**Remote-controlled toy robot for preschoolers**

**Who and why**
- For children from three, who want a robot that obeys one press of a button. Parents order it online from our brand.
- It must survive courier handling and work at once. The buyer fits only the cells.

**The character**
- A drum-shaped body with a clear domed head, a dish on top, two eyes and two claws.
- While it runs, the eyes move, it makes sounds, and lit bands show all round inside the dome.
- The child can pose the claws, and each carries 10 g without sagging.

**Driving**
- A handset with two buttons: one drives forward, the other turns the robot on the spot. Releasing a button stops it.
- At least 0.2 m/s on fresh cells, and control from 4 m indoors.
- Hard floors and thin rugs: 3 mm of clearance under everything but the wheels.

**Size and power**
- Robot: at most 200 mm high, 160 mm wide and 165 mm deep with the claws in any pose; 500 g with cells.
- Handset: at most 125 x 95 x 35 mm.
- Household cells: LR6 (14.5 x 50.5 mm) or LR03 (10.5 x 44.5 mm).
- Robot supply 4.5 V, running power 3 W, and at least one hour of driving per set.

**Rough play**
- Each claw: 50 N downward at its middle, and a 70 N pull along its arm.
- Dish: 50 N backward, and a 70 N pull upward.
- Dome: 100 N downward, 15 mm ahead of its middle.
- Falls from a 0.7 m table.
- Cells reachable only with a tool, with no loose fastenings to lose.
- To pass ISO 8124-1 and IEC 62115.

**Volume and cost**
- 60,000 a year.
- A middle-priced toy: cost counts on every piece, but the character must stay.

---

## What the brief asks of the drive

With its mass near the dome's axis, a 440 g robot weighs 4.3 N. I put the wheels 22 mm ahead of that axis and a support roller 47.5 mm behind it. The roller then carries 4.3 x 22/69.5 = 1.4 N.

Turning on the spot drags the roller sideways. At a friction of 0.3 that is 0.41 N, and the wheels together need 0.41 x 69.5/47.5 x 16 mm = 10 mN m. This sizes the drive.

## Two movements from one motor

| Choice | Options | Decision |
|---|---|---|
| Steering | a motor per wheel; one motor with a swinging gear | One motor. A second needs its own gear train and transistor bridge, for movements nobody asked for |
| Link | radio; infrared | Infrared. It needs no aerial or radio approval, and the clear dome lets the sensor look up |
| Light bands | fixed lamps in sequence; a spinning rotor | Rotor. A ring of 42 mm radius is 264 mm round, so lamps every 10 mm mean 26 per band; spinning needs four |
| Robot's cells | LR03; LR6 | Three LR6 give 4.5 V. At 0.65 A I assume 1.2 Ah, or 1.8 h; LR03 at about 0.5 Ah would last 0.8 h |

The right wheel is geared directly to the motor and reverses with it. The gear that drives the left wheel rides on a bracket that swings 15 degrees about the main shaft. Going forward, it meets the wheel gear. When the motor reverses, the bracket swings over and the gear meets an idler, so this wheel keeps its direction and the robot spins.

A spring of about 3 N brakes the swing gear on its bracket, so that the main shaft carries the bracket across. The price is no driving backward, and spinning one way only.

## Gearing and torque

Three spur stages, 10:40, 10:40 and 10:36, give 57.6 to 1. A 130-size motor at 9,000 rpm turns the 32 mm wheels at 156 rpm, which is 0.26 m/s.

| Axis | Needs | Gets |
|---|---|---|
| Both wheels, spinning | 10 mN m | (0.6 x 4 x 0.9 - 0.4) x 14.4 x 0.81 = 20.5 mN m; drag spring and eyes take the 0.4, and the idler's extra mesh costs about 1 more |
| Light rotor | about 0.5 mN m, estimated | 0.25 x 5 x 0.9 = 1.1 mN m |
| Claw with 10 g | 0.1 N x 27 mm = 2.7 mN m, plus about 1 for its own weight | about 130 mN m of friction, to be tested |

Children push driven toys. The main gear therefore ratchets over three studs on a clutch disc at 3.4 to 4.3 mN m, below the motor's stall of 4.5 to 6 mN m at that shaft.

Compound gears and idler turn on 2 mm steel pins. Each 3 mm half axle has an acetal bush beside its wheel. With 100 N on the dome, 15 mm ahead of its axis, each wheel takes 46 N, weight included. The axle overhangs its bush by 6.5 mm, so it sees 46 x 6.5/2.65 mm³ = 113 MPa, against about 300 at which cold-worked C10C yields.

## Eyes and light bands

The eyes need no motor of their own. A worm on the main shaft turns a 36-tooth gear at 62 rpm. An eccentric with 3 mm of throw works in a slot 14 mm from the eyes' pivot, and swings them 12.4 degrees each way, about once a second.

The rotor has its own small motor and a 10:50 stage, for 1,400 rpm. Three tinted discs each hold four lamps that shine out through the rim. Current enters through a slip ring and leaves through the shaft's end, each touched from below by a sprung bronze brush.

One lamp per disc would flash 23 times a second, which can set off a seizure in a photosensitive child. Each disc therefore has four evenly spaced spokes, each with a lamp at a quarter of the current, for 4 x 1,400/60 = 93 flashes a second, and about 70 when spent cells turn it a quarter slower, both above the 60 or so up to which flicker sets off seizures. Each lamp has its own resistor on the rotor's board, so that all four shine alike; a weak one would bring back some of the 23. That costs nine more lamps with their resistors and leads, and the flicker test must include starting up, spent cells and a dead lamp. Motor and lamps share a transistor, so each start passes through the harmful rates, and so does a rotor slowed by over a third. The lamps need their own switch, off below 60 flashes a second; it isn't in the model yet.

## Claws and dish against small hands

Each claw is keyed and screwed into a 15.6 mm ball, which enters the front shell from behind. The opening in front is only about 14.2 mm, so a pull seats the ball. A cup squeezes a rubber ring against it for friction.

Under 50 N the claw turns until its stem meets the lip, 20 mm from the load. The cored 7.6 mm stem then sees 50 x 20/43 mm³ = 23 MPa, against about 40 for ABS. A 70 N pull puts 70/(π x 2.6 x 4.1) = 2.1 MPa on the plastic round the screw; ABS shears at about 20.

The dish's stalk stands 6.3 mm deep in the dome. At the socket's mouth, 50 N gives 50 x 12.5/43 = 15 MPa, even without the 14 mm screw that crosses this section as a steel core. Pulled up with 70 N, its thread puts 70/(π x 2.6 x 6.2) = 1.4 MPa on the stalk.

## Materials and what the moulds ask

At 60,000 a year, moulds pay for the plastic pieces, and heading, stamping and coiling for the metal ones.

| Pieces | Material | Process |
|---|---|---|
| Shells, pod panels, chassis, doors, deck, mask, eye carrier, rotor cover, clamps, ball cups, crown sleeve, gearbox, handset, claws, dish | ABS | injection moulding; claws and dish sprayed silver |
| Dome, light discs, light post, irises, dark panel | PC | injection moulding, for clarity and toughness |
| Gears, worm, clutch disc, spring collar, swing bracket, eccentric, bushes, claw balls, roller | acetal | injection moulding, for low friction |
| Wheel hubs, tyres | PP, TPE | injection moulding |
| Shafts, gear pins | steel C10C | cold heading, knurled |
| Brushes, slip ring | phosphor bronze, nickel-plated brass | stamping |
| Clutch and drag springs | stainless steel 304 | coiling |
| Circuit boards | FR4 | machine placed |

Main walls are 2 mm, lighter ones 1.5 mm, mostly with 0.6 degrees of draft. The shells part fore and aft, so grille and ball seats need no slides. A gate's scar may stand 0.5 mm proud, so it gets a hidden flat or 0.7 mm of room where a neighbour runs close; the roller is the exception.

Motors, speaker, switches, lamps, infrared sensor, connectors, contacts, friction rings, screws and the roller's pin are bought.

## Handset and wiring

Two LR03 cells keep the handset 4 mm thinner than LR6 would. Its lamp gives 110 mW/sr, so 110/16 = 6.9 mW/m² arrives at 4 m, about nine times what the sensor needs head-on. It looks up, though, and the light comes in nearly level, so its response at that angle must be worked out.

The receiver board lies over the battery bay. Its four keyed plugs have 2, 3, 4 and 7 poles, so none fits another's socket. The motor bridge is off whenever no code arrives.

## Building and opening it

1. Fit roller, switch and contacts to the chassis.
2. Stack the gearbox on its plate, close it, and screw it to the chassis. Add the receiver.
3. Screw on the deck, then set the eyes on their crank pin in plain view. Add cover and mask.
4. Drop in the bench-built rotor, add its upper brush, then the dome with its dish.
5. Bring up the front shell with claws and speaker, plug in the speaker through the open back, add the pod panels and screw on the rear shell.

Four screws open the body for repair. The battery doors have hooks and screws held by washers.

## Check against the brief

| Target | Verdict |
|---|---|
| Robot 200 x 160 x 165 mm | Met: 180 high, 144 wide with both claws swung out, 147 deep |
| Handset 125 x 95 x 35 mm | Met: 110 x 82.5 x 30 |
| 500 g | Estimated 440 g; to be weighed |
| 0.2 m/s | Open: 0.26 with 4.5 V at the motor, but guard, fuses and bridge take a share that must be worked out |
| Forward, turn on the spot, stop on release | Provided; the bracket's swing is to be tested, and spinning on thin rugs, where the roller may drag harder |
| Eyes, sounds, light bands | Provided; the light bands flash 93 times a second by calculation, 70 on spent cells, and their flicker is to be tested once the lamps have their own switch |
| 4 m of control | To be tested with the rotor's spokes passing over the sensor; it needs a line of sight |
| 3 mm clearance | Met: 3.7 under the roller's fork, 5 under the skirt |
| 4.5 V, household cells | Met: three LR6; two LR03 in the handset; the buyer fits nothing else |
| 3 W | Not shown yet: 2.6 W by calculation when silent. The sound alone would add 0.6 W and make 3.2 W, so a 10 ohm resistor on the receiver board feeds the 8 ohm speaker. That leaves 0.6 x 8/18 = 0.27 W, for 2.6 + 0.27 = 2.9 W, too close to call until measured with both motors running. Above 3 W the resistor must grow; at 10 ohm the robot is already about 7 dB quieter |
| One hour | Estimated 1.8 h; to be tested |
| Claws carry 10 g | Ample by calculation, and posing takes 130/27 = 4.8 N; friction to be tested |
| Claw and dish loads | Stems and screws pass by calculation; whole joints to be tested |
| 100 N on the dome | Axles pass in bending; dome, deck, chassis and gearbox to be tested |
| Cells behind a tool, screws captive | Met |
| Falls, courier handling, both standards | To be tested |
| 60,000 a year | Processes suit it |
| Cost | Not costed; pieces, moulds and assembly must be priced before release |

Weak spots I accept:
- The brushes wear.
- The roller scuffs when the robot spins.
- The roller's gate lies on a face with 0.3 mm of room, so it must be trimmed flush.
- Only the skirt catches a forward tip.

design.py (build123d, millimetres) builds the pieces and their assembly, and ends with product, the parts list, where each made piece names the folder of its shop programs. Its other words: bodies: what moves as one, the first standing still; joins: how the copies of a body hold; joints: a tree, each at 0 in the pose drawn; holds_by: the pair that keeps a setting, or hand, or load; stops: copies that meet at the end of a range; loops: pins that close a linkage; couples: gears, screws, belts and cables; rolls: how it runs on the floor; cables: drawn only; order: each copy with the way it comes from, and how far; show: about six seconds of the product at work; along: threaded on before the wire is fixed; beside: lies by the product; yearly: how many are made in a year; spec: the ratings, loads, sizes and flows of such a product; turn: leaves its place by turning; drives: what moves each axis; tools: tool points with their payload. Part 1 of 4:

FILE: design.py
"""Remote-controlled toy robot with a two-button infrared handset. The robot faces -y; its dome stands on the z axis."""
import functools
import math

from build123d import *


ADD, CUT, KEEP = Mode.ADD, Mode.SUBTRACT, Mode.INTERSECT
SIDES = (-1, 1)
FRONT = Plane.XZ  # seen from the front: heights on this plane run toward -y
FLIP = Rot(180, 0, 0)

# Moulding
DRAFT, SHUT_OFF = 0.6, 4  # the lean of walls, and of edges at which the mould's halves shut on each other
WALL, THIN = 2.0, 1.5
CORNER, ROOT = THIN / 2, 0.45  # inside radii between walls, and at the roots of ribs and bosses
PILOT, CLEAR, BOSS, GRIP = 2.1, 2.9, 5.4, 6.0  # for 2.6 mm thread-forming screws
SMALL_PILOT, SMALL_CLEAR, SMALL_BOSS = 1.75, 2.4, 4.6  # for 2.2 mm ones
GATE_ROOM = 0.7  # between a gate's scar and what passes it
SEAT_PLAY = 0.1  # round an axle's bush, whose flange is trapped between its seat and the wheel
PRESS = 0.04  # of bushes, barbs and the ribs round a motor

# Body
SKIRT_Z, BAND_Z, RIM_Z = 5.0, 74.5, 82.0
FOOT_R, WAIST_R, BAND_R = 58.9, 60.2, 61.2
LIP_R, GROOVE_R, LEDGE_R = 59.0, 59.9, 57.0  # groove for deck and dome
RIVET_Z, RIVET_STEP, RING_RIVETS = 77.4, 15, 10
POD_X, POD_PLAN_R = 65.0, 130.0
POD_HALF, POD_TOP, POD_CROWN_R, POD_FLANK_R = 41.0, 75.5, 32.0, 80.0
PANEL_INSET, PANEL_Z, PANEL_LAP, PANEL_DEPTH = 3.5, 9.5, 1.2, 3.3
PANEL_RIBS, PANEL_RIB_R, PANEL_RIB_H, PANEL_RIB_END = (30.5, 40.2, 49.9, 59.6), 1.6, 2.5, 0.7
PANEL_KEEPERS = (15.0, 50.0)
SMILE_Z, SMILE_R, SMILE_STEP, SMILE_HOLES, SMILE_W, SMILE_H, SMILE_END_H = 68.6, 16.6, 12, 11, 1.7, 2.0, 3.0
GRILLE_COLUMNS, GRILLE_PITCH, GRILLE_SLOT, GRILLE_TOP, GRILLE_BOTTOM = 29, 2.3, 1.3, 30.6, 17.6
BROW = ((16, 62.7), (29, 64), (40, 66.6), (53, 71.5))
BIB = ((0, 16.2), (26, 17.8), (37, 24.5), (43, 36.5))
CHIN = ((9.8, 37.8), (14, 46.2), (25, 46.2), (25, 58))
SHELL_SCREWS = [(s * x, z) for s in SIDES for x, z in ((51, 40), (47, 64))]
SHELL_JOINT, WELL_D = 16.0, 5.6  # the rear wells reach this far into the front shell

# Claws
SOCKET_ANGLE, SOCKET_R, SOCKET_Z, RING_FACE = 35.5, 60.6, 46.5, 0.6
CLAW_SPLAY, CLAW_RISE, CLAW_ROLL = {-1: 12, 1: 17}, 3, {-1: -7, 1: 10}
CLAW_RANGE = {-1: {"tilt": [-31, 25], "lean": [-12, 60]}, 1: {"tilt": [-34, 28], "lean": [-55, 17]}}  # until the stem meets the ring's lip
BALL_R, BALL_SINK, BALL_FACE, BALL_PLAY = 7.8, 3.3, 6.5, 0.04  # the ball's centre lies behind the ring's face, whose lip holds it
CLAW_R, CLAW_BORE_R, CLAW_H, CLAW_GAP, CLAW_REACH = 12.2, 8.2, 13.6, 8.6, 27.0
STEM_D, STEM_END, STEM_FLATS, STEM_FLAT_L, BALL_FLOOR = 7.6, -2.0, 6.4, 4.0, 1.8  # the flats carry the torque, so that none reaches the screw
RING_BORE, RING_CORD, RING_SQUEEZE, CUP_T, CUP_EAR = 10.0, 1.5, 0.25, 2.8, 12.0  # the friction ring holds a claw with about 0.13 N m

# Speaker
SPEAKER_D, SPEAKER_RIM, SPEAKER_H, SPEAKER_Z, SPEAKER_FACE = 29.0, 2.2, 5.0, 27.0, 54.5
CLAMP_SCREWS, CLAMP_T, CLAMP_PIP = [(s * 8, 47) for s in SIDES], 1.6, 0.4

# Deck, dome and dish
DECK_R, DECK_Z, DECK_TOP = 59.75, 76.7, 78.5
DECK_RIB_R, DECK_RIB_Z = 55.5, 70.0
DOME_WALL, DOME_FLANGE = 2.0, 1.7
DOME = ((58.65, DECK_TOP), (58.4, 87), (57.5, 95.4), (55.7, 103.7), (53.1, 112), (49.8, 120.2), (45.7, 128.4), (39.3, 137.9), (31.2, 146.2), (19.4, 154.2), (9.5, 157.4), (0, 158.3))
DOME_RIBS = ((40.4, 136.5), (34.5, 143.1), (26.8, 149.7), (19.3, 154.3))
CROWN_Z, CAP_Z = DOME[-1][1], 134.3
VISOR = ((51.5, 79), (50.5, 86), (48.5, 91), (42, 96.6), (30.5, 101.3), (27, 107), (15, CAP_Z))
DISH_Z, DISH_A, DISH_B, DISH_TURN, DISH_WAVES, DISH_RIBS = 170.8, 15.3, 9.2, -27, 22, (28, 36, 90, 144, 152)
STALK_D, SLEEVE_D, SLEEVE_Z = 7.6, 8.2, 140.0
STALK_BACK, STALK_Z, STALK_FLAT, STALK_FLAT_L, STALK_SCREW_L = 3.9, 152.0, 2.9, 1.5, 14  # the stalk stands at full section in a socket of the dome, with its screw as a steel core
CROWN_FLOOR, SLEEVE_PILOT = 1.6, 5.0

MASK_R, MASK_T = 50.2, 2.3
MASK = ((0, 104.3), (4.5, 106.6), (28, 106.6), (33.5, 100.5), (43, 95.4), (49.8, 91.4))
MASK_SCREW_R, MASK_SCREW_ANGLE, MASK_FOOT = 43.5, 78, 1.8
EYE_X, EYE_Z, EYE_D, EYE_R = 14.6, 91.5, 27.0, 47.5
IRIS_ANGLE, IRIS_D, PUPIL_D, IRIS_FACE, IRIS_BACK = 17, 14.0, 8.6, 47.1, 45.1
LEVER_Z, LEVER_T, LEVER_R, THROW, CRANK_PIN = 79.0, 1.6, 14.0, 3.0, 3.0
ECCENTRIC_D, ECCENTRIC_Z = 10.0, 69.0
HUB_D, HUB_TOP, GLIDE_R = 7.6, 83.4, 37.0  # the deck's spigot, and the ring on which the eyes glide

# Light rotor
DISCS = {"low": (108.8, 42.0, 8.6, 34.5, 58), "blue": (118.0, 46.0, 7.8, 38.5, 83), "top": (131.0, 42.0, 7.0, 33.0, 33)}  # height, radius, seat, lamps' radius and first spoke's angle; the upper brush's screw passes between the spokes
DISC_T, DISC_BAND, DISC_CENTRE_R, SPOKES, SPOKE_W, LAMP_DROP, POST_FOOT_D = 1.2, 4.0, 10.5, 4, 3.5, 1.95, 9.6  # a lamp under each spoke, so that the bands flash too fast to set off a seizure
ROTOR_BUSH_D, ROTOR_BUSH_L, ROTOR_BUSH_FLANGE = 5.2, 3.0, 0.7
ROTOR_FLOAT = 0.9  # both brushes lift the rotor to its top bush; this much room under its gear takes up the scatter of dome, sleeve and post
ROTOR_GEAR_Z, ROTOR_FOOT_D, ROTOR_HUB_D, SLIP_T, SLIP_D, SLIP_BORE = 86.0, 6.5, 4.8, 0.5, 10.8, 5.4
ROTOR_BOARD_T, ROTOR_BOARD_D, ROTOR_PEG_R, ROTOR_PEG_HOLE, SHAFT_HOLE = 1.0, 26.0, 3.6, 1.5, 2.1
WIRE_R, LEAD_PITCH = 8.0, 1.7  # where the lamps' leads are soldered to the rotor's board
ROTOR_MOTOR_Z, ROTOR_SHAFT_TOP, MOTOR_RIB_X = 81.0, 145.0, 4.5
COVER_R, COVER_Z, COVER_TOP, COVER_HOLE_R, COVER_SCREWS = 30.0, 81.3, 97.0, 13.5, [(s * 20, 13) for s in SIDES]
BRUSH_T, BRUSH_W, BRUSH_ROOT, BRUSH_LEAF, BRUSH_BEND, BRUSH_RADIUS = 0.15, 2.0, 4.0, 13.0, 12, 0.5
BRUSH_TIP, BRUSH_CREST_R = 1.5, 2.0  # the leaf rides on a rounded crest, in contact grease, with 0.15 N
BRUSH_FOOT, BRUSH_PEG, BRUSH_EYE, BRUSH_TRACK, BRUSH_LOW_Z, BRUSH_LOW_ANGLE = 5.0, 3.8, 6.4, 4.0, 70.0, -40
SENSOR_AT, SENSOR, SENSOR_LEGS, SENSOR_PITCH, SENSOR_DROP = (4.0, 20.0), (7.0, 5.0, 2.8), 8.0, 2.54, 5.0  # lies on the rotor's cover behind the mask, and looks up through the dome

# Gearing, module 0.5, greased in teeth and bores. Bores have 0.1 of play; with all of it taken up, the worst mesh keeps a contact ratio of 1.2
MODULE, BACKLASH = 0.5, 0.05
PINION_FORM, WHEEL_FORM, PLAIN_FORM = (0.25, 1.25, 1.1), (-0.25, 0.9, 1.45), (0, 1, 1.25)  # shift, addendum and dedendum, in modules
PINION_N, MAIN_N, WHEEL_N, IDLER_N, TAKEOFF_N, ROTOR_N = 10, 40, 36, 30, 36, 50
GEAR_W, PINION_L, WORM_D, WORM_L, WORM_COLLAR_Z = 2.4, 7.6, 6.0, 8.0, 6.5
PIN_D, PIN_TIGHT, PIN_SNUG, PIN_RUN, PIN_L, PIN_HEAD, PIN_HEAD_H = 2.0, 1.95, 1.97, 2.1, 12.2, 3.4, 0.7
JOURNAL_D, JOURNAL_RUN, SPLIT_RUN = 3.0, 3.1, 2.2  # the main shaft's thick middle, and the eye shaft's bore between the halves of the case
AXLE_D, AXLE_TIGHT, AXLE_RUN, BUSH_D, BUSH_L, BUSH_FLANGE = 3.0, 2.93, 3.1, 4.8, 3.2, 1.0
MOTOR_D, MOTOR_FLATS, MOTOR_L, MOTOR_TAG_X, MOTOR_BOSS, MOTOR_BELL, MOTOR_PLAY, MOTOR_EDGE = 20.0, 15.0, 25.0, 7.5, 1.6, 10.0, 0.03, 0.8  # 130-size can
MOTOR_PINION = MOTOR_BOSS + GATE_ROOM
SWING, MOTOR_LEAN, MAIN_Z = 15, 15, 37.2
STUDS, STUD_R, STUD_H, CLUTCH_SLEEVE, CLUTCH_RUN = 3, 3.9, 0.6, 4.1, 4.3
# The clutch's spring gives 0.48 N, and 0.57 N over the studs: it ratchets at 3.4 to 4.3 mN m. The shaft runs with 2.2 mN m; the motor stalls at 6 on fresh cells and 4.5 on spent ones.
SPRING_WIRE, SPRING_D, SPRING_L, SPRING_FREE = 0.3, 5.2, 4.2, 7.4
# The drag spring brakes the swing gear on its bracket with 3 N, so that the main shaft lifts the bracket against its weight.
DRAG_WIRE, DRAG_D, DRAG_L, DRAG_FREE = 0.35, 2.9, 2.5, 3.65
HEAD_GAP, SWING_GAP = 0.1, 0.3  # room under the heads of the fixed gears' pins, and under that of the swing gear's
# places along the gearbox's shafts (x)
SPLIT_X, CASE_X, BEARING_X, TUBE_X = -LEVER_R, 21.9, 11.5, 41.0
COMPOUND_X, WHEEL_GEAR_X, IDLER_X, HUB_X, ARM_X, CLUTCH_X, MAIN_X, MOTOR_X = 1.3, 5.3, 5.3, 8.45, 9.0, 12.3, 13.8, 11.0
MAIN_SHAFT_X = (-21.0, 25.2)
CASE_SCREWS = ((-40.3, 21.2), (-30.8, 42.0), (-0.9, 29.0))  # a driver reaches them past the wheel
EAR_X, EAR_Y, EAR_T = 36.0, 7.5, 2.0  # the gearbox is held close to the wheels, in line with the chassis's pillars

# Wheels and chassis
WHEEL_Y, WHEEL_R, TRACK, TYRE_W, RIM_D = -22.0, 16.0, 95.0, 6.0, 26.0
HUB_BORE, TYRE_STRETCH = 2.9, 0.4
ROLLER_Y, ROLLER_R, ROLLER_W, ROLLER_PIN, ROLLER_SCREW_X, ROLLER_CLAMP_Z = 47.5, 6.0, 8.0, 16.0, 12.5, 12.6
FLOOR_Z, FLOOR_TOP = 5.6, 7.4
PILLARS, PILLAR_TOP = [(s * EAR_X, y) for s in SIDES for y in (-2.5, 29)], 68.0
SWITCH_AT, SWITCH_Z, SWITCH_HOLES, SWITCH_CLAMP_T = (47.0, 13.0), 10.6, 19.0, 1.6
SWITCH_W, SWITCH_L, SWITCH_H, SWITCH_PITCH, SWITCH_PIN, KNOB, KNOB_L, SWITCH_TRAVEL = 6.7, 12.7, 6.4, 4.7, 6.4, 3.9, 5.0, 2.2  # SS12D10
RECEIVER_AT, RECEIVER, BOARD_T = (0, 30.5, 30.0), (56.0, 34.0), 1.6
RECEIVER_SCREWS, RECEIVER_PEGS = ((-24, -13), (24, 6.5)), ((24, -13), (-24, 6.5))
# JST PH sockets: place and poles. No two are alike, and the two that are plugged last stand at the open back
SOCKETS = {"speaker": (-21, 13, 2), "supply": (16.4, -13, 3), "drive": (-8.2, -13, 4), "deck": (-8.8, 13, 7)}
SOCKET_H, SOCKET_PITCH = 8.0, 2.0

# Battery bays: count, length and diameter of the cells (IEC LR6, LR03), size of their stock contacts, places of the door's screws
AA, AAA = (3, 50.3, 14.3, 12.0, (-22, 22)), (2, 44.3, 10.3, 9.0, (0,))
BAY_Y, DOOR_T, CONTACT_T, CONTACT_TAG, CONTACT_PIP, CELL_SPRING, CELL_SPRING_WIRE = 16.5, 1.6, 0.4, 3.2, 0.8, 3.7, 0.5
HOOK_X, HOOK_W, CONTACT_EYE, CONTACT_LIP = 14.0, 6.0, 1.0, 1.1
DOOR_SINK, DOOR_BOSS, DOOR_BOSS_D, CAPTIVE_D, CAPTIVE_T = 2.0, 3.8, 6.4, 4.4, 0.4  # the screw's head is sunk, and a washer keeps the screw in the door

# Handset: its face is z = 0, and y runs up toward the hood
LOBE_X, LOBE_R, HAND_SPLIT, HAND_BACK = 19.5, 35.5, -11.0, -27.0
HOOD_TOP, HOOD_HALF, HOOD_DEPTH, HOOD_WALL = 47.0, 10.0, 8.0, 3.4
STEP_HALF, STEP_TOP, STEP_DEPTH, RISER_HALF, RISER_TOP, RISER_DEPTH = 20.0, 38.5, 10.0, 16.0, 37.5, 6.0
PAD_R, PAD_X, PAD_INNER, PAD_INNER_R, PAD_SINK, PAD_T, PAD_PITCH = 30.2, 42.7, 18.0, 35.6, 0.8, 1.2, 1.5
PAD_PEGS = [(22, s * 22) for s in SIDES]
PEG_D, PEG_L, PEG_HOLE, PEG_SLOT = 2.5, 2.2, 2.6, 3.4  # pads and panel are cemented, each with one peg in a hole and the other in a slot
WINDOW_HALF, WINDOW_END, WINDOW_H, WINDOW_PEGS, LAMP_Y = 13.0, 4.7, 20.5, [(s * 7, -8) for s in SIDES], 16.0
BUTTON_X, BUTTON_D, BUTTON_TOP, BUTTON_FLANGE, BUTTON_TRAVEL = 31.0, 16.5, 2.0, 20.4, 0.3
BUTTON_PLAY, BUTTON_UNDER = 0.3, -3.5  # the flange stands free of the shell, so that no key is held down
SENDER_Z, SENDER_X, SENDER_Y, SENDER_SCREWS, TACT_H = -8.5, 37.0, (-7.0, 19.5), [(s * 17, 2) for s in SIDES], 5.0
SENDER_PADS = {"plus": (13, -4.5), "minus": (10, -4.5), "hood +": (6, 17), "hood -": (9, 17)}
HAND_SCREWS, HAND_BAY_Y = [(s * 32, t * 23.5) for s in SIDES for t in SIDES], -11.0
HANDSET_AT, HANDSET_TURN = (118.3, -70.3), -21


def slope(height, angle=DRAFT):
    return abs(height) * math.tan(math.radians(angle))


def polar(radius, angle):
    return radius * math.cos(math.radians(angle)), radius * math.sin(math.radians(angle))


def mirrored(half):
    """A whole outline from the points of its right half."""
    return [*half, *((-x, y) for x, y in reversed(half) if x)]


def peg(spots, d, root, tip, mode=ADD, plane=Plane.XY, draft=DRAFT):
    """Round bosses or cored holes, d across at the tip and wider toward the root."""
    radii = [d / 2 + slope(tip - root, draft), d / 2][:: 1 if tip > root else -1]
    with Locations(*(plane.location * Pos(*spot, (root + tip) / 2) for spot in spots)):
        Cone(*radii, abs(tip - root), mode=mode) if draft else Cylinder(d / 2, abs(tip - root), mode=mode)


def bore(spots, d, low, high, plane=Plane.XY):
    """Straight holes for pins and screws."""
    peg(spots, d, low, high, CUT, plane, draft=0)


def pilot(spots, d, mouth, floor, plane=Plane.XY):
    """Cored holes for thread-forming screws, d across in the middle of the grip."""
    peg(spots, d - 2 * slope(abs(floor - mouth) - GRIP / 2), mouth, floor, CUT, plane)


def block(x, y, root, tip, mode=ADD, plane=Plane.XY, draft=DRAFT, radius=0.0):
    """A rib or pocket that spans x and y at its tip and is wider toward its root. The radius rounds all edges but the root's."""
    grow, corners = slope(tip - root, draft), []
    for height, g in ((root, grow), (tip, 0)):
        (x0, x1), (y0, y1) = (min(x) - g, max(x) + g), (min(y) - g, max(y) + g)
        corners.append([plane.from_local_coords((*p, height)) for p in ((x0, y0), (x1, y0), (x1, y1), (x0, y1))])
    sides = [[corners[0][k - 1], corners[0][k], corners[1][k], corners[1][k - 1]] for k in range(4)]
    body = Solid(Shell([Face(Wire.make_polygon(points)) for points in (*corners, *sides)])).fix()
    add(body.fillet(radius, body.edges().sort_by(Axis(plane.origin, plane.z_dir * (tip - root)))[4:]) if radius else body, mode=mode)


def turned(profile, mode=ADD, plane=Plane.XY, rounds=()):
    """A body of revolution from (radius, height) points; rounds: (point's number, radius)."""
    with BuildSketch() as section:
        Polygon(*profile, align=None)
        for k, radius in rounds:
            fillet(section.vertices().sort_by_distance(profile[k])[0], radius)
    revolve(plane.location * Plane.XZ.location * section.sketch, Axis(plane.origin, plane.z_dir), mode=mode)


def raised(sketch, root, tip, mode=ADD, plane=Plane.XY, draft=0.0):
    """A sketch on the root's level, extruded to the tip."""
    if not draft:
        extrude(plane.offset(root).location * sketch, abs(tip - root), dir=plane.z_dir * (tip - root), mode=mode)
        return
    face = sketch.face()
    body = Solid.extrude_taper(face, face.normal_at() * abs(tip - root), draft)
    add(plane.offset(root).location * (body if body.center().Z * (tip - root) > 0 else body.mirror(Plane.XY)), mode=mode)


def polygon(points, radius=0.0):
    with BuildSketch() as outline:
        Polygon(*points, align=None)
        if radius:
            fillet(outline.vertices(), radius)
    return outline.sketch


def rounded(corners):
    """A sketch from (x, y, radius) corners."""
    with BuildSketch() as outline:
        Polygon(*(c[:2] for c in corners), align=None)
        for x, y, radius in corners:
            fillet(outline.vertices().sort_by_distance((x, y))[0], radius)
    return outline.sketch


def strap(a, b, d):
    """A slot with round ends about the points a and b."""
    with BuildSketch() as outline:
        SlotCenterPoint((Vector(a) + Vector(b)) / 2, b, d)
    return outline.sketch


def top_edges():
    return edges().group_by(Axis.Z)[-1]


def inside_corners(low, high=None):
    """The sharp inside corners of the part in hand whose middles lie at this height, or between these two."""
    body, normals = solid(), {}
    for face in body.faces():
        for corner in face.edges().filter_by(lambda e: low - 0.01 < (e @ 0.5).Z < (low if high is None else high) + 0.01):
            normals.setdefault(corner, []).append(face.normal_at(corner @ 0.5))
    return ShapeList(e for e, n in normals.items() if n[0].get_angle(n[-1]) > 20 and body.is_inside(e @ 0.5 + (n[0] - n[-1]) * 0.05))


# ---------------------------------------------------------------- body

def drum(grow=0.0):
    with BuildPart() as p:
        turned([(0, 0), (FOOT_R + grow, 0), (WAIST_R + grow, BAND_Z), (0, BAND_Z)])
    return p.part


def arch(grow, foot=0.0, corner=0.0):
    """A pod seen from the side: a crown and two flanks. Its foot falls toward the parting."""
    crown, off = Vector(0, POD_TOP - POD_CROWN_R), POD_FLANK_R - POD_HALF
    flank = Vector(-off, crown.Y - math.sqrt((POD_FLANK_R - POD_CROWN_R) ** 2 - off**2))
    knee, half = flank + (crown - flank).normalized() * (POD_FLANK_R + grow), POD_HALF + grow
    with BuildSketch() as outline:
        with BuildLine():
            Polyline((-half, flank.Y), (-half, foot), (0, foot - slope(half)), (half, foot), (half, flank.Y))
            RadiusArc(knee, (half, flank.Y), POD_FLANK_R + grow)
            RadiusArc((-knee.X, knee.Y), knee, POD_CROWN_R + grow)
            RadiusArc((-half, flank.Y), (-knee.X, knee.Y), POD_FLANK_R + grow)
        make_face()
        if corner:
            fillet(outline.vertices().group_by(Axis.Y)[1], corner)
    return outline.sketch


def panel_outline(grow):
    return arch(grow - PANEL_INSET, PANEL_Z - grow, 3 + grow)


def panel_half(grow, z):
    return (panel_outline(grow) & Edge.make_line((0, z), (POD_HALF, z))).edges()[0].length


def pod_plan(grow, half=50.0, lean=0):
    """Both pods' bulging sides, seen from above. With a lean, each runs straight into the shells' seam at that angle."""
    centre, r = POD_X - POD_PLAN_R, POD_PLAN_R + grow
    end, (x, y) = centre + math.sqrt(r**2 - half**2), polar(r, lean)
    with BuildSketch() as outline:
        with BuildLine():
            for s in SIDES:
                if lean:
                    Polyline((s * (centre + x), -y), (s * (centre + x + slope(y, lean)), 0), (s * (centre + x), y))
                    for t in SIDES:
                        RadiusArc((s * (centre + x), t * y), (s * end, t * half), -s * t * r)
                else:
                    ThreePointArc((s * end, -half), (s * (POD_X + grow), 0), (s * end, half))
                Line((-end, s * half), (end, s * half))
        make_face()
    return outline.sketch


@functools.cache
def pod_slab(grow, lean=0):
    with BuildPart() as p:
        raised(pod_plan(grow, lean=lean), -2, RIM_Z)
    return p.part


def pods(grow, outline=None, lean=0):
    """The block that holds both pods, or what lies within an outline on them."""
    with BuildPart() as p:
        raised(outline or arch(grow, -1), -POD_X - 5, POD_X + 5, plane=Plane.YZ)
        add(pod_slab(grow, lean), mode=KEEP)
    return p.part


@functools.cache
def body_room():
    """The room inside the shells, with the groove that takes deck and dome."""
    lip = DECK_TOP + DOME_FLANGE + 0.25
    with BuildPart() as p:
        turned([(0, -0.5), (FOOT_R - WALL, -0.5), (WAIST_R - WALL, BAND_Z - 0.5), (LEDGE_R, BAND_Z + 0.6), (LEDGE_R, DECK_Z - 0.4), (GROOVE_R, DECK_Z),
                (GROOVE_R, lip), (LIP_R, lip + 0.15), (LIP_R, RIM_Z + 6), (0, RIM_Z + 6)])
        add(pods(-WALL, lean=SHUT_OFF))
    return p.part


@functools.cache
def body_midwall():
    with BuildPart() as p:
        add(drum(-0.9))
        add(pods(-1.2))
    return p.part


@functools.cache
def body_skin():
    """Drum, riveted band and pods, before they are hollowed and split."""
    with BuildPart() as pod:
        add(pods(0))
        fillet([e for e in pod.edges() if abs(e.center().X) > 50 and e.center().Z > 2], 1.2)
    with BuildPart() as scoops:
        raised(arch(1, -1) - arch(-0.6, -2), -POD_X, POD_X, plane=Plane.YZ)
        raised(polygon(mirrored([(57.6, 53), (61.6, 72.5)])), -POD_HALF, POD_HALF, KEEP, FRONT)
    with BuildPart() as p:
        add(pod.part)
        add(scoops.part, mode=CUT)
        turned([(0, -2), (FOOT_R, -2), (FOOT_R, 0), (WAIST_R, BAND_Z), (BAND_R - 0.3, BAND_Z + 0.5), (BAND_R - 0.3, 79), (BAND_R, 79.3), (BAND_R, RIM_Z - 0.3), (LIP_R - 0.5, RIM_Z + 0.05), (0, RIM_Z + 0.05)], rounds=[(7, 0.9)])
        with Locations(*((*polar(BAND_R - 1.1, k * RIVET_STEP - 90), RIVET_Z) for k in range(-5, 6))):
            Sphere(1.1, rotation=(0, 90, 0))
    return p.part


def half_shell(skin):
    """The hollow half of a skin that lies toward -y, notched for the pod panels."""
    with BuildPart() as keepers:
        for z in PANEL_KEEPERS:
            edge = panel_half(PANEL_LAP, z) - 3
            x = POD_X - POD_PLAN_R + math.sqrt((POD_PLAN_R - PANEL_DEPTH - 0.1) ** 2 - (edge + 3) ** 2)
            for s in SIDES:
                block((s * (x - 3), s * (x - 0.1)), (z - 0.6, z + 0.6), edge + 7, edge, plane=FRONT)
        add(body_midwall(), mode=KEEP)
    with BuildPart() as p:
        add(skin)
        split(bisect_by=FRONT, keep=Keep.TOP)
        split(bisect_by=Plane.XY.rotated((-DRAFT, 0, 0)).offset(SKIRT_Z), keep=Keep.TOP)
        add(body_room(), mode=CUT)
        for s in SIDES:
            raised(panel_outline(0), s * (POD_X - 9), s * (POD_X + 5), CUT, Plane.YZ)
        add(keepers.part)
    return p.part


def relief(outline, grow):
    """The drum, grown by that much, within an outline seen from the front."""
    with BuildPart() as p:
        raised(outline, 10, 70, plane=FRONT)
        add(drum(grow), mode=KEEP)
    return p.part


def bib(grow, top):
    """The curve that sweeps from one socket under the grille to the other."""
    half = [(x + grow * x / BIB[-1][0], z - grow * (1 - x / 60)) for x, z in BIB]
    with BuildSketch() as outline:
        with BuildLine():
            Spline(*[(-x, z) for x, z in half[:0:-1]], *half)
            Polyline(half[-1], (35, top), (-35, top), (-half[-1][0], half[-1][1]))
        make_face()
    return outline.sketch


def brow():
    """Two wings that sweep from the band down to the smile, and the lip within the smile."""
    with BuildSketch() as outline:
        with BuildLine():
            for s in SIDES:
                Spline(*((s * x, z) for x, z in BROW))
            Polyline(BROW[-1], (BROW[-1][0], BAND_Z + 1), (-BROW[-1][0], BAND_Z + 1), (-BROW[-1][0], BROW[-1][1]))
            Line(BROW[0], (-BROW[0][0], BROW[0][1]))
        make_face()
        with Locations((0, SMILE_Z)):
            Circle(SMILE_R - 1.5)
        with Locations((0, BAND_Z + 11)):
            Rectangle(2 * SMILE_R, 20, mode=CUT)
    return outline.sketch


def grille():
    """The smile, and staggered upright slots: columns of three and of two in turn, with a single one at each end."""
    last = GRILLE_COLUMNS // 2
    with BuildSketch() as slots:
        for k in range(SMILE_HOLES):
            with Locations((0, SMILE_Z)), Locations(polar(SMILE_R, (k - SMILE_HOLES // 2) * SMILE_STEP - 90)):
                RectangleRounded(SMILE_W, SMILE_H if 0 < k < SMILE_HOLES - 1 else SMILE_END_H, 0.6)
        for k in range(last + 1):
            low = GRILLE_BOTTOM + 3.3 * (k / (last - 1)) ** 2.5
            spans = [(0.08, 0.92)] if k == last else [(0, 0.26), (0.33, 0.72), (0.79, 1)] if k % 2 else [(0.07, 0.48), (0.55, 0.93)]
            for a, b in spans:
                with Locations(*{(s * k * GRILLE_PITCH, low + (GRILLE_TOP - low) * (a + b) / 2) for s in SIDES}):
                    SlotOverall((GRILLE_TOP - low) * (b - a), GRILLE_SLOT, rotation=90)
    return slots.sketch


def ring_plane(side):
    out = Vector(*polar(1, side * SOCKET_ANGLE - 90))
    return Plane(out * SOCKET_R + Vector(0, 0, SOCKET_Z), x_dir=(0, 0, 1), z_dir=out)


def socket_plane(side):
    """In the centre of a claw's ball, with its normal along the claw and its y upward."""
    out = Vector(*polar(1, side * CLAW_SPLAY[side] - 90), slope(1, CLAW_RISE)).normalized()
    return Plane(ring_plane(side).offset(RING_FACE - BALL_SINK).origin, x_dir=Vector(0, 0, 1).cross(out), z_dir=out)


def cup_plane(side):
    """In the centre of a claw's ball, with its normal toward the back and its x upward."""
    return Plane(socket_plane(side).origin, x_dir=(0, 0, 1), z_dir=(0, 1, 0))


RING_R = (RING_BORE + RING_CORD) / 2
RING_BEHIND = math.sqrt((BALL_R + RING_CORD / 2 - RING_SQUEEZE) ** 2 - RING_R**2)
CUP_FACE, CUP_SCREWS = RING_BEHIND + RING_CORD / 2, [(s * CUP_EAR, 0) for s in SIDES]


def ball_seat(side):
    """A spherical seat that opens toward the back, from where the ball goes in"""
    r, depth = BALL_R + BALL_PLAY, 12
    with BuildPart() as p:
        with BuildSketch(cup_plane(side).location * Plane.XZ.location):
            with BuildLine():
                RadiusArc((r, 0), (0, -r), r)
                Polyline((r, 0), (r + slope(depth, 2), depth), (0, depth), (0, -r))
            make_face()
        revolve(axis=Axis(cup_plane(side).origin, (0, 1, 0)))
    return p.part


@functools.cache
def make_front_shell():
    with BuildPart() as dish:
        raised(bib(-0.9, 40) - polygon(mirrored([(30, 31.6), (44, 39), (44, 45)])), 10, 70, plane=FRONT)
        add(drum(-0.4), mode=CUT)
    with BuildPart() as skin:
        add(body_skin())
        add(relief(brow(), 0.6))
        add(relief(polygon(mirrored([*CHIN, (SMILE_R - 2, SMILE_Z - 3)])), 0.4))
        add(relief(bib(0.9, 42) - bib(-0.4, 43), 0.7))
        add(dish.part, mode=CUT)
        for s in SIDES:
            turned([(0, -3.5), (15.5, -3.5), (11.6, 0), (10, 0), (9.2, RING_FACE), (0, RING_FACE)], plane=ring_plane(s))
            with Locations(ring_plane(s).offset(-0.5)), PolarLocations(10.8, RING_RIVETS):
                Sphere(0.75, rotation=(0, 90, 0))
    with BuildPart() as fittings:
        peg(SHELL_SCREWS, BOSS, 45, SHELL_JOINT, plane=FRONT)
        peg(CLAMP_SCREWS, SMALL_BOSS, 60, SPEAKER_FACE - SPEAKER_H, plane=FRONT)
        for s in SIDES:
            peg(CUP_SCREWS, BOSS, -6, CUP_FACE, plane=cup_plane(s))
        add(body_midwall(), mode=KEEP)
    with BuildPart() as seat:
        peg([(0, SPEAKER_Z)], SPEAKER_D + 2.8, 60, SPEAKER_FACE - 2, plane=FRONT)
        peg([(0, SPEAKER_Z)], SPEAKER_D + 0.3, SPEAKER_FACE - 2, SPEAKER_FACE, CUT, FRONT)
        peg([(0, SPEAKER_Z)], SPEAKER_D - 2, SPEAKER_FACE, 60, CUT, FRONT)
        block((-20, 20), (GRILLE_BOTTOM - 1.5, GRILLE_TOP + 2.5), SPEAKER_FACE - 3, 61, CUT, FRONT)
        add(body_midwall(), mode=KEEP)
    with BuildPart() as p:
        add(half_shell(skin.part))
        add([fittings.part, seat.part])
        for s in SIDES:
            add(ball_seat(s), mode=CUT)
            pilot(CUP_SCREWS, PILOT, CUP_FACE, CUP_FACE - 6.3, cup_plane(s))
        pilot(SHELL_SCREWS, PILOT, SHELL_JOINT, 30, FRONT)
        pilot(CLAMP_SCREWS, SMALL_PILOT, SPEAKER_FACE - SPEAKER_H, 57, FRONT)
        raised(grille(), 45, 65, CUT, FRONT)
    return p.part


def shell_wells():
    with BuildPart() as p:
        peg(SHELL_SCREWS, WELL_D, 60, WALL - SHELL_JOINT, plane=FRONT)
        peg(SHELL_SCREWS, CLEAR, WALL - SHELL_JOINT, -SHELL_JOINT, plane=FRONT, draft=0)
    return p.part


@functools.cache
def make_rear_shell():
    """Built facing -y like the front shell"""
    with BuildPart() as wells:
        peg(SHELL_SCREWS, WELL_D + 2.6, 45, -SHELL_JOINT - 1.5, plane=FRONT)
        add(body_midwall(), mode=KEEP)
        peg(SHELL_SCREWS, BOSS + 0.25, -SHELL_JOINT - 1.5, -SHELL_JOINT, CUT, FRONT, draft=10)
    with BuildPart() as p:
        add(half_shell(body_skin()))
        add(wells.part)
        add(shell_wells(), mode=CUT)
    return p.part


@functools.cache
def make_pod_panel():
    centre = POD_X - POD_PLAN_R
    with BuildPart() as ribs:
        for z in PANEL_RIBS:  # each is curved more tightly than the panel, and fades toward its ends
            radius = 1 / (1 / POD_PLAN_R + 2 * (PANEL_RIB_H - PANEL_RIB_END) / panel_half(-1.2, z) ** 2)
            with BuildSketch(Plane.XZ):
                with Locations((POD_X - 2 * radius + 0.1, z)):
                    Ellipse(PANEL_RIB_H + 0.1, PANEL_RIB_R)
            revolve(axis=Axis((POD_X - radius, 0, 0), (0, 0, 1)))
        add(pod_slab(-1), mode=CUT)
        raised(panel_outline(-1.2), POD_X - 15, POD_X + 5, KEEP, Plane.YZ)
    with BuildPart() as p:
        add(pods(0, panel_outline(-0.15)))
        add(pods(-WALL - 0.1, panel_outline(PANEL_LAP)))
        add([pod_slab(-PANEL_DEPTH), pods(-1.8, panel_outline(-2.2))], mode=CUT)
        split(bisect_by=Plane.YZ, keep=Keep.TOP)
        add(ribs.part)
        for s in SIDES:
            x, y = polar(POD_PLAN_R - 0.6, s * 14.8)
            with Locations((centre + x, y, PANEL_Z + 4)):
                Sphere(1.0)
    return p.part


@functools.cache
def make_claw_ball():
    """About its centre. The claw's stem is keyed in its front, and screwed from its back."""
    r, seat = STEM_D / 2 + 0.09, STEM_END - BALL_FLOOR
    with BuildPart() as socket:
        turned([(0, STEM_END), (r, STEM_END), (r + slope(BALL_FACE - STEM_END), BALL_FACE - 0.3), (r + 0.3, BALL_FACE), (0, BALL_FACE)])
        for s in SIDES:
            block((-r, r), (s * (STEM_FLATS / 2 + 0.07), s * (r + 1)), STEM_END, STEM_END + STEM_FLAT_L - 0.3, CUT)
    with BuildPart() as p:
        Sphere(BALL_R)
        block((-9, 9), (-9, 9), 0.6 - BALL_R, BALL_FACE, KEEP, draft=0)
        for s in SIDES:  # the gate's flat
            block((-9, 9), (-9, GATE_ROOM - BALL_R), s * BALL_R, 0, CUT)
        add(socket.part, mode=CUT)
        peg([(0, 0)], WELL_D - 0.4, -BALL_R, seat, CUT)
        bore([(0, 0)], CLEAR, seat, STEM_END)
    return p.part


@functools.cache
def make_ball_cup():
    """Screwed behind a claw's ball, against which it squeezes the friction ring"""
    r, rim = RING_R + RING_CORD / 2, RING_CORD + 0.2
    with BuildSketch() as outline:
        Circle(r + 1.2)
        for s in SIDES:
            Polygon(*((s * x, t * y) for x, y, t in ((2.5, r + 0.6, -1), (CUP_EAR + 1, 3, -1), (CUP_EAR + 1, 3, 1), (2.5, r + 0.6, 1))[::s]), align=None)
        with Locations(*CUP_SCREWS):
            Circle(3.3)
    with BuildPart() as p:
        raised(outline.sketch, 0, CUP_T)
        turned([(r, 0), (r + 1.1, 0), (r + 1.05, -rim), (r + 0.2, -rim), (r, 0.4 - rim)])
        bore([(0, 0)], RING_BORE - 1.4, 0, CUP_T)
        bore(CUP_SCREWS, CLEAR, 0, CUP_T)
    return p.part


def claw_outline(grow=0.0):
    """The C of a claw, open toward -y, with thickened finger tips."""
    with BuildSketch() as outline:
        Circle(CLAW_R + grow)
        with Locations((0, 0.2)):
            Circle(CLAW_BORE_R - grow, mode=CUT)
        with Locations((0, -CLAW_R)):
            Rectangle(CLAW_GAP - 2 * grow, 2 * CLAW_R, mode=CUT)
        fillet(outline.vertices().filter_by(lambda v: abs(abs(v.X) - CLAW_GAP / 2 + grow) < 0.01), 1.2)
    return outline.sketch


@functools.cache
def make_claw():
    """About the middle of its C; the stem points to +y."""
    back = Plane((0, CLAW_REACH, 0), x_dir=(1, 0, 0), z_dir=(0, -1, 0))
    with BuildPart() as sectors:
        for s in SIDES:
            raised(polygon([polar(r, s * a - 90) for r, a in ((CLAW_R - 1, 34), (16, 34), (16, 68), (CLAW_R - 1, 68))]), -5, 5)
    with BuildPart() as panels:  # one raised panel on each finger
        turned([(0, -4.2), (CLAW_R + 0.15, -4), (CLAW_R + 0.25, 0), (CLAW_R + 0.15, 4), (0, 4.2)])
        add(sectors.part, mode=KEEP)
    with BuildPart() as p:
        for s in SIDES:
            raised(claw_outline(), 0, s * CLAW_H / 2, draft=1)
        chamfer(p.edges().group_by(Axis.Z)[0] + p.edges().group_by(Axis.Z)[-1], 0.6)
        add(panels.part)
        for s in SIDES:
            block((-2, 2), (CLAW_BORE_R + 0.9, CLAW_R - 0.9), s * (CLAW_H / 2 - 1), s * (CLAW_H / 2 + 0.5), draft=5)
        root, stem = CLAW_REACH - CLAW_R + 1.5, STEM_D / 2
        turned([(0, STEM_END), (stem - 0.3, STEM_END), (stem, STEM_END + 0.3), (stem, root), (0, root)], plane=back)
        for s in SIDES:
            block((-stem, stem), (s * STEM_FLATS / 2, s * (stem + 1)), STEM_END, STEM_END + STEM_FLAT_L, CUT, back, draft=0)
        pilot([(0, 0)], PILOT, STEM_END, root, back)
    return p.part


@functools.cache
def make_speaker_clamp():
    """A springy finger, whose pip presses the speaker's magnet with about 2.5 N"""
    with BuildPart() as p:
        for spot in CLAMP_SCREWS:
            raised(strap(spot, (0, SPEAKER_Z + 1), 7), 0, CLAMP_T)
        raised(polygon([*((x, z + 3) for x, z in CLAMP_SCREWS), (0, SPEAKER_Z)]), 0, CLAMP_T)
        peg([(0, SPEAKER_Z + 1)], 2.4, CLAMP_T, CLAMP_T + CLAMP_PIP, draft=30)
        bore(CLAMP_SCREWS, SMALL_CLEAR, 0, CLAMP_T)
    return p.part


# ---------------------------------------------------------------- dome and dish

GATE_FLAT = GROOVE_R - GATE_ROOM  # on the rims of dome and deck, in the shells' groove


@functools.cache
def bell(grow):
    """The solid dome, grown square to its surface."""
    line = Edge.make_spline([Vector(p) for p in DOME], [Vector(-0.017, 1), Vector(-1, 0)])
    steps = [(line @ (k / 14), line % (k / 14)) for k in range(15)]
    points = [(at.X + grow * way.Y, at.Y - grow * way.X) for at, way in steps]
    points[0], points[-1] = (points[0][0], DECK_TOP), (0, CROWN_Z + grow)
    with BuildPart() as p:
        with BuildSketch(Plane.XZ):
            with BuildLine():
                Spline(*points, tangents=[(-0.017, 1), (-1, 0)])
                Polyline(points[-1], (0, DECK_TOP), points[0])
            make_face()
        revolve()
    return p.part.rotate(Axis.Z, 60)


CROWN_UNDER = STALK_Z - CROWN_FLOOR
CROWN_SCREW_Z = CROWN_UNDER - CROWN_FLOOR


def stalk_socket():
    """With a lead-in, and a flat that turns the dish aside"""
    r, facing = STALK_D / 2 + 0.03, Plane.XY.rotated((0, 0, DISH_TURN))
    with BuildPart() as p:
        turned([(0, STALK_Z), (r, STALK_Z), (r + slope(CROWN_Z - STALK_Z), CROWN_Z - 0.6), (r + 0.6, CROWN_Z + 0.1), (0, CROWN_Z + 0.1)])
        block((-r, r), (-STALK_FLAT - 0.06, -r - 1), STALK_Z, STALK_Z + STALK_FLAT_L - 0.2, CUT, facing)
    return p.part


@functools.cache
def make_dome():
    with BuildPart() as visor:
        raised(polygon(mirrored(VISOR)), 10, 70, plane=FRONT)
        add(bell(0.2), mode=KEEP)
    with BuildPart() as p:
        add(bell(0))
        add(visor.part)
        for r, z in DOME_RIBS:
            lean = math.degrees(math.atan2(z - 108, r * 0.75))
            sunk = polar(0.9, lean)
            with Locations((0, 0, z - sunk[1])):
                Torus(r - sunk[0], 1.6, rotation=(0, 0, 60))
        peg([(0, 0)], 2 * DECK_R, DECK_TOP, DECK_TOP + DOME_FLANGE, draft=0)
        block((GATE_FLAT, GROOVE_R), (-10, 10), DECK_TOP, DECK_TOP + DOME_FLANGE, CUT, draft=0)
        raised(polygon(mirrored([(0, RIM_Z + 3.2), (2.8, RIM_Z - 0.4), (2.8, DECK_TOP + 1)])), 57.5, LIP_R - 0.05, plane=FRONT)
        add(bell(-DOME_WALL), mode=CUT)
        peg([(0, 0)], STALK_D + 3.2, CROWN_Z - 1, CROWN_UNDER, draft=1)
        peg([(0, 0)], STALK_D + 3.4, CROWN_Z - 1.2, CROWN_Z - DOME_WALL - 1.2, draft=45)
        add(stalk_socket(), mode=CUT)
        bore([(0, 0)], SLEEVE_PILOT + 0.1, CROWN_UNDER, STALK_Z)
        block((-1.6, 1.6), (55, 61), DECK_TOP, DECK_TOP + 1, CUT)  # notch for the deck's key
    return p.part


def oval(a, b, z):
    return Face(Wire([Edge.make_ellipse(a, b, Plane.XY.offset(z))]))


@functools.cache
def make_dish():
    """Faces +z: a flat rim with a wavy step, a ribbed hollow and a feed pin."""
    waves = []
    for k in range(DISH_WAVES):
        for inset, share in ((3.5, 0), (1.2, 0.06), (1.2, 0.5), (3.5, 0.56)):
            at = Edge.make_ellipse(DISH_A - 2.3, DISH_B - 2.3) @ ((k + share) / DISH_WAVES)
            way = Edge.make_ellipse(DISH_A - 2.3, DISH_B - 2.3) % ((k + share) / DISH_WAVES)
            waves.append(at + Vector(way.Y, -way.X) * (2.3 - inset))
    with BuildPart() as ribs:
        for angle in DISH_RIBS:
            block((-11, 11), (-0.2, 0.2), -1, 1.6, plane=Plane.XY.rotated((0, 0, angle)), draft=0)
        loft([oval(10.6, 4.4, 1.65), oval(4.4, 2.3, -0.6)], ruled=True, mode=CUT)
    with BuildPart() as hollow:
        loft([oval(11.2, 5.0, 1.65), oval(5, 2.9, -0.6)], ruled=True)
        add(ribs.part, mode=CUT)
    with BuildPart() as p:
        extrude(oval(DISH_A - 0.2, DISH_B - 0.2, 0), 1.3, dir=(0, 0, 1))
        raised(polygon(waves), 1.3, 1.6)
        loft([oval(DISH_A - 1.8, DISH_B - 1.8, 0), oval(DISH_A - 1.9, DISH_B - 1.9, -1)], ruled=True)
        loft([oval(10.5, 5.2, -1), oval(6, 3.4, -2.2)], ruled=True)
        add(hollow.part, mode=CUT)
        turned([(0, -0.7), (2.8, -0.7), (2.2, 2), (2.1, 6.4), (0, 6.4)], rounds=[(3, 2.0)])
        peg([(0, 0)], 1.5, -2.2, 4.4, CUT, draft=2)
    return p.part


STALK_PLANE = Plane((0, -DISH_Z, -STALK_BACK), x_dir=(0, 0, 1), z_dir=(0, 1, 0))


@functools.cache
def make_stalk():
    """The back of the dish, on its stalk, which points to -y and runs out as a spine behind the dish."""
    r = STALK_D / 2
    with BuildPart() as hollow:
        loft([oval(DISH_A - 1.7, DISH_B - 1.7, 0.1), oval(DISH_A - 1.9, DISH_B - 1.9, -STALK_BACK + 0.5), oval(DISH_A - 4.8, DISH_B - 3.8, -STALK_BACK - 1.5)], ruled=True)
        block((-2.2, 2.2), (-DISH_B, -3), -STALK_BACK - 2, -2.4, CUT, draft=3)
    with BuildPart() as p:
        loft([oval(DISH_A - 0.1, DISH_B - 0.1, 0), oval(DISH_A, DISH_B, -STALK_BACK), oval(DISH_A - 4, DISH_B - 3, -STALK_BACK - 3)], ruled=True)
        turned([(0, STALK_Z), (r - 0.3, STALK_Z), (r, STALK_Z + 0.3), (r, DISH_Z - 5), (2.5, DISH_Z), (0, DISH_Z)], plane=STALK_PLANE)
        add(hollow.part, mode=CUT)
        block((STALK_FLAT, r + 1), (-r, r), STALK_Z, STALK_Z + STALK_FLAT_L, CUT, STALK_PLANE, draft=0)
        pilot([(0, 0)], PILOT, STALK_Z, CROWN_SCREW_Z + STALK_SCREW_L + 0.7, STALK_PLANE)
        bore([(0, 0)], CLEAR - 0.2, STALK_Z, STALK_Z + 2.5, STALK_PLANE)
    return p.part


@functools.cache
def make_crown_sleeve():
    """Piloted under the dome's crown and held by the stalk's screw; it carries the rotor's top bush."""
    seat = ROTOR_BUSH_D - PRESS
    with BuildPart() as p:
        peg([(0, 0)], SLEEVE_D, CROWN_UNDER, SLEEVE_Z)
        peg([(0, 0)], SLEEVE_PILOT - 0.1, CROWN_UNDER, STALK_Z - 0.2, draft=2)
        turned([(0, SLEEVE_Z), (seat / 2 + 0.25, SLEEVE_Z), (seat / 2, SLEEVE_Z + 0.3), (seat / 2, SLEEVE_Z + ROTOR_BUSH_L), (seat / 2 - 0.06, CROWN_SCREW_Z), (0, CROWN_SCREW_Z)], CUT)
        bore([(0, 0)], CLEAR, CROWN_SCREW_Z, STALK_Z)
    return p.part


@functools.cache
def make_rotor_bush():
    """Flanged"""
    r = ROTOR_BUSH_D / 2
    with BuildPart() as p:
        turned([(0, -ROTOR_BUSH_L), (r - 0.15, -ROTOR_BUSH_L), (r, 0.4 - ROTOR_BUSH_L), (r, 0), (r + 1, 0), (r + 0.95, ROTOR_BUSH_FLANGE), (0, ROTOR_BUSH_FLANGE)])
        bore([(0, 0)], PIN_RUN, -ROTOR_BUSH_L, 0)
        peg([(0, 0)], PIN_RUN, ROTOR_BUSH_FLANGE, 0, CUT, draft=30)
    return p.part


# ---------------------------------------------------------------- gears

def centres(a, b):
    return (a + b) * MODULE / 2


def tip_r(count):
    return (count + 2) * MODULE / 2


def meet(a, ra, b, rb):
    """The point at ra from a and rb from b, to the right of the line from a to b."""
    span, way = (b - a).length, (b - a).normalized()
    along = (span**2 + ra**2 - rb**2) / (2 * span)
    return a + way * along + Vector(way.Y, -way.X) * math.sqrt(ra**2 - along**2)


def bearing(a, b):
    return math.degrees(math.atan2((b - a).Y, (b - a).X))


def in_mesh(a, count_a, turn_a, b, count_b):
    """The turn at which the gear at b meets the gear at a tooth in gap."""
    share = (bearing(a, b) - turn_a) * count_a / 360
    return (bearing(b, a) - (0.5 - share) * 360 / count_b) % (360 / count_b)


# The gearbox's shafts, as (y, z)
AXLE = Vector(WHEEL_Y, WHEEL_R)
TAKEOFF_CENTRES = (WORM_D + TAKEOFF_N * MODULE) / 2
MAIN = Vector(-TAKEOFF_CENTRES, MAIN_Z)
ARM = centres(PINION_N, MAIN_N)
SECOND = meet(MAIN, ARM, AXLE, centres(PINION_N, WHEEL_N))  # the fixed compound gear, and the swing gear going forward
SWUNG = MAIN + Vector(polar(ARM, bearing(MAIN, SECOND) - SWING))
IDLER = meet(SWUNG, centres(PINION_N, IDLER_N), AXLE, centres(IDLER_N, WHEEL_N))
MOTOR = MAIN + Vector(polar(ARM, 90 + MOTOR_LEAN))
ARM_END_D, ARM_T, STOP_D, STOP_L = 4.0, 3.0, 1.6, 8.3
STOP_X = ARM_X + 0.7  # the stop ribs end clear of the swing gear's teeth, which float with bracket and main shaft
STOP_ANGLE = 2 * math.degrees(math.asin((ARM_END_D + STOP_D + 0.15) / 4 / ARM))
STOPS = [(bearing(MAIN, SECOND) + STOP_ANGLE, 90), (bearing(MAIN, SECOND) - SWING - STOP_ANGLE, -90)]  # where each rib begins, and the way it runs from there

ROTOR_MOTOR_Y = centres(PINION_N, ROTOR_N)


def xy(point):
    return point.X, point.Y


@functools.cache
def teeth(count, form=WHEEL_FORM):
    """An involute spur gear of 20 degrees, with a tooth on +x."""
    pitch, involute = count * MODULE / 2, lambda a: math.tan(a) - a
    shift, addendum, dedendum = (share * MODULE for share in form)
    base, tip, root = pitch * math.cos(math.radians(20)), pitch + addendum, pitch - dedendum
    thick = math.pi * MODULE / 2 + math.copysign(2 * slope(shift, 20), shift) - BACKLASH
    half = lambda r: math.degrees(thick / (2 * pitch) + involute(math.radians(20)) - involute(math.acos(min(base / r, 1))))
    low, edges = max(base, root), []
    for k in range(count):
        at = lambda r, s, n=k: polar(r, n * 360 / count + s * half(r))
        for s in SIDES:
            edges.append(Edge.make_three_point_arc(at(low, s), at((low + tip) / 2, s), at(tip, s)))
            if low > root:
                edges.append(Edge.make_line(at(root, s), at(low, s)))
        edges += [Edge.make_line(at(tip, -1), at(tip, 1)), Edge.make_line(at(root, 1), at(root, -1, k + 1))]
    return Face(Wire(edges))


def seat_hole(d, low, high, spot=(0, 0)):
    """A straight bore with a lead-in at both ends."""
    turned([(0, low), (d / 2 + 0.25, low), (d / 2, low + 0.3), (d / 2, high - 0.3), (d / 2 + 0.25, high), (0, high)], CUT, Plane((*spot, 0)))


def blind_seat(d, mouth, floor, spot=(0, 0)):
    """A straight bore with a lead-in, on whose floor a pressed pin stops."""
    turned([(0, mouth), (d / 2 + 0.25, mouth), (d / 2, mouth + math.copysign(0.3, floor - mouth)), (d / 2, floor), (0, floor)], CUT, Plane((*spot, 0)))


@functools.cache
def make_pinion():
    """Only 0.03 tight, since the shaft's knurl carries the torque."""
    with BuildPart() as p:
        raised(teeth(PINION_N, PINION_FORM), 0, PINION_L)
        seat_hole(PIN_SNUG, 0, PINION_L)
    return p.part


@functools.cache
def make_compound_gear():
    """The pocket in its face takes the drag spring where it is the swing gear."""
    length, pocket = ARM_X - COMPOUND_X, DRAG_L - SWING_GAP
    with BuildPart() as p:
        raised(teeth(MAIN_N), 0, GEAR_W)
        turned([(3.6, GEAR_W), (3.9, GEAR_W - 0.9), (7.6, GEAR_W - 0.9), (7.9, GEAR_W)], CUT)
        peg([(0, 0)], 6.6, GEAR_W, pocket + 0.9, draft=10)
        raised(teeth(PINION_N, PINION_FORM), GEAR_W, length)
        peg([(0, 0)], DRAG_D + 0.1, 0, pocket, CUT)
        turned([(0, 0), (PIN_RUN / 2, 0), (PIN_RUN / 2, length - 0.3), (PIN_RUN / 2 + 0.25, length), (0, length)], CUT)
    return p.part


@functools.cache
def make_main_gear():
    """Turns loose on the clutch disc's sleeve; the disc's studs sit in its holes."""
    with BuildPart() as p:
        raised(teeth(MAIN_N), 0, GEAR_W)
        turned([(5.6, GEAR_W), (5.9, GEAR_W - 0.9), (7.6, GEAR_W - 0.9), (7.9, GEAR_W)], CUT)
        peg([polar(STUD_R, k * 180 / STUDS) for k in range(2 * STUDS)], 1.0, 0, STUD_H + 0.15, CUT, draft=40)
        turned([(0, 0), (CLUTCH_RUN / 2 + 0.25, 0), (CLUTCH_RUN / 2, 0.3), (CLUTCH_RUN / 2, GEAR_W), (0, GEAR_W)], CUT)
    return p.part


COLLAR_X = MAIN_X + GEAR_W + SPRING_L


@functools.cache
def make_clutch_disc():
    """Pressed up to the main shaft's shoulder. Its sleeve stops the collar, and so sets the spring."""
    thick, length = MAIN_X - CLUTCH_X, COLLAR_X - CLUTCH_X
    with BuildPart() as p:
        peg([(0, 0)], 11, 0, thick, draft=0)
        peg([(0, 0)], CLUTCH_SLEEVE, thick, length)
        peg([polar(STUD_R, k * 360 / STUDS) for k in range(STUDS)], 1.2, thick, thick + STUD_H, draft=40)
        seat_hole(PIN_SNUG, 0, length)
    return p.part


@functools.cache
def make_spring_collar():
    length = CASE_X - 0.15 - COLLAR_X
    with BuildPart() as p:
        peg([(0, 0)], SPRING_D + 1, 0, length, draft=0)
        turned([(0, 0), (PIN_TIGHT / 2 + 0.25, 0), (PIN_TIGHT / 2, 0.3), (PIN_TIGHT / 2, length), (0, length)], CUT)
    return p.part


@functools.cache
def make_wheel_gear():
    width, length = HUB_X - 0.15 - WHEEL_GEAR_X, BEARING_X - 0.15 - WHEEL_GEAR_X
    with BuildPart() as p:
        raised(teeth(WHEEL_N), 0, width)
        turned([(3.3, width), (3.5, 1.7), (6.6, 1.7), (6.8, width)], CUT)
        peg([(0, 0)], 6.2, width, length)
        seat_hole(AXLE_TIGHT, 0, length)
    return p.part


@functools.cache
def make_idler():
    width = HUB_X - 0.15 - IDLER_X
    with BuildPart() as p:
        raised(teeth(IDLER_N), 0, width)
        turned([(2.7, width), (2.9, 1.6), (5.2, 1.6), (5.4, width)], CUT)
        seat_hole(PIN_RUN, 0, width)
    return p.part


@functools.cache
def make_worm():
    """One start, right-handed; at z = 0 and at each lead the groove lies toward +x.
    Its sleeve has a collar for the gate, and stops on the pinion with a nose that clears the pinion's gate."""
    lead, pitch_r, end = math.pi * MODULE, WORM_D / 2, -SPLIT_X - PINION_L / 2
    wide = lambda r: lead / 4 + 0.1 + (r - pitch_r) * math.tan(math.radians(20))
    root, out = pitch_r - 1.25 * MODULE, pitch_r + MODULE + 0.1
    with BuildPart() as groove:
        section = Plane.XZ.location * polygon([(root, -wide(root)), (out, -wide(out)), (out, wide(out)), (root, wide(root))])
        sweep(section, Edge.make_helix(lead, lead, pitch_r), is_frenet=True)
    with BuildPart() as p:
        with Locations(Rot(0, 0, 90)):
            Cylinder(pitch_r + MODULE, WORM_L)
        chamfer(p.edges().filter_by(GeomType.CIRCLE), 1.2)
        for k in range(-3, 3):
            add(Pos(0, 0, k * lead) * groove.part, mode=CUT)
        peg([(0, 0)], 3.8, WORM_L / 2, end - GATE_ROOM, draft=0)
        peg([(0, 0)], JOURNAL_D, end - GATE_ROOM, end, draft=0)
        turned([(r, WORM_COLLAR_Z + s * half) for r, half, s in ((0, 0.7, -1), (pitch_r + MODULE, 0.5, -1), (pitch_r + MODULE, 0.5, 1), (0, 0.7, 1))])
        turned([(0, -WORM_L / 2), (PIN_TIGHT / 2, -WORM_L / 2), (PIN_TIGHT / 2, WORM_L / 2), (PIN_RUN / 2 - 0.03, WORM_L / 2 + 0.5), (PIN_RUN / 2 + 0.03, end - 0.2), (PIN_RUN / 2 + 0.13, end), (0, end)], CUT)
    return p.part


TAKEOFF_HALF, EYE_SHAFT_TOP = 2.0, DECK_Z - 0.3
TAKEOFF_W, TAKEOFF_HUB_TOP = 2.0, 1.8
EYE_BORE_Z, EYE_SHAFT_PLAY = MAIN_Z - 5.5, 0.2  # the eye shaft sinks onto the floor of its bore


@functools.cache
def make_takeoff_gear():
    """Its hub keeps the eye shaft from lifting; its flat underside runs free, and takes the gate."""
    with BuildPart() as p:
        raised(teeth(TAKEOFF_N, PLAIN_FORM), -TAKEOFF_W / 2, TAKEOFF_W / 2)
        peg([(0, 0)], 4.6, 0, TAKEOFF_HUB_TOP)
        seat_hole(PIN_TIGHT, -TAKEOFF_W / 2, TAKEOFF_HUB_TOP)
    return p.part


@functools.cache
def make_eccentric():
    """Its disc is a journal in the deck; its pin rocks the eyes."""
    with BuildPart() as p:
        turned([(0, ECCENTRIC_Z), (2.3, ECCENTRIC_Z), (2.4, DECK_Z - 0.4), (ECCENTRIC_D / 2, DECK_Z - 0.4), (ECCENTRIC_D / 2, DECK_TOP - 0.5), (ECCENTRIC_D / 2 - 0.5, DECK_TOP), (0, DECK_TOP)])
        turned([(0, DECK_TOP), (CRANK_PIN / 2, DECK_TOP), (CRANK_PIN / 2, LEVER_Z + LEVER_T + 0.2), (CRANK_PIN / 2 - 0.5, LEVER_Z + LEVER_T + 0.7), (0, LEVER_Z + LEVER_T + 0.7)], plane=Plane((-THROW, 0, 0)))
        blind_seat(PIN_TIGHT, ECCENTRIC_Z, EYE_SHAFT_TOP)
    return p.part


FIXED_PIN_X, SWING_PIN_X = COMPOUND_X - HEAD_GAP, COMPOUND_X - SWING_GAP
PIN_TIP_X, SWING_TIP_X = FIXED_PIN_X + PIN_L, SWING_PIN_X + PIN_L
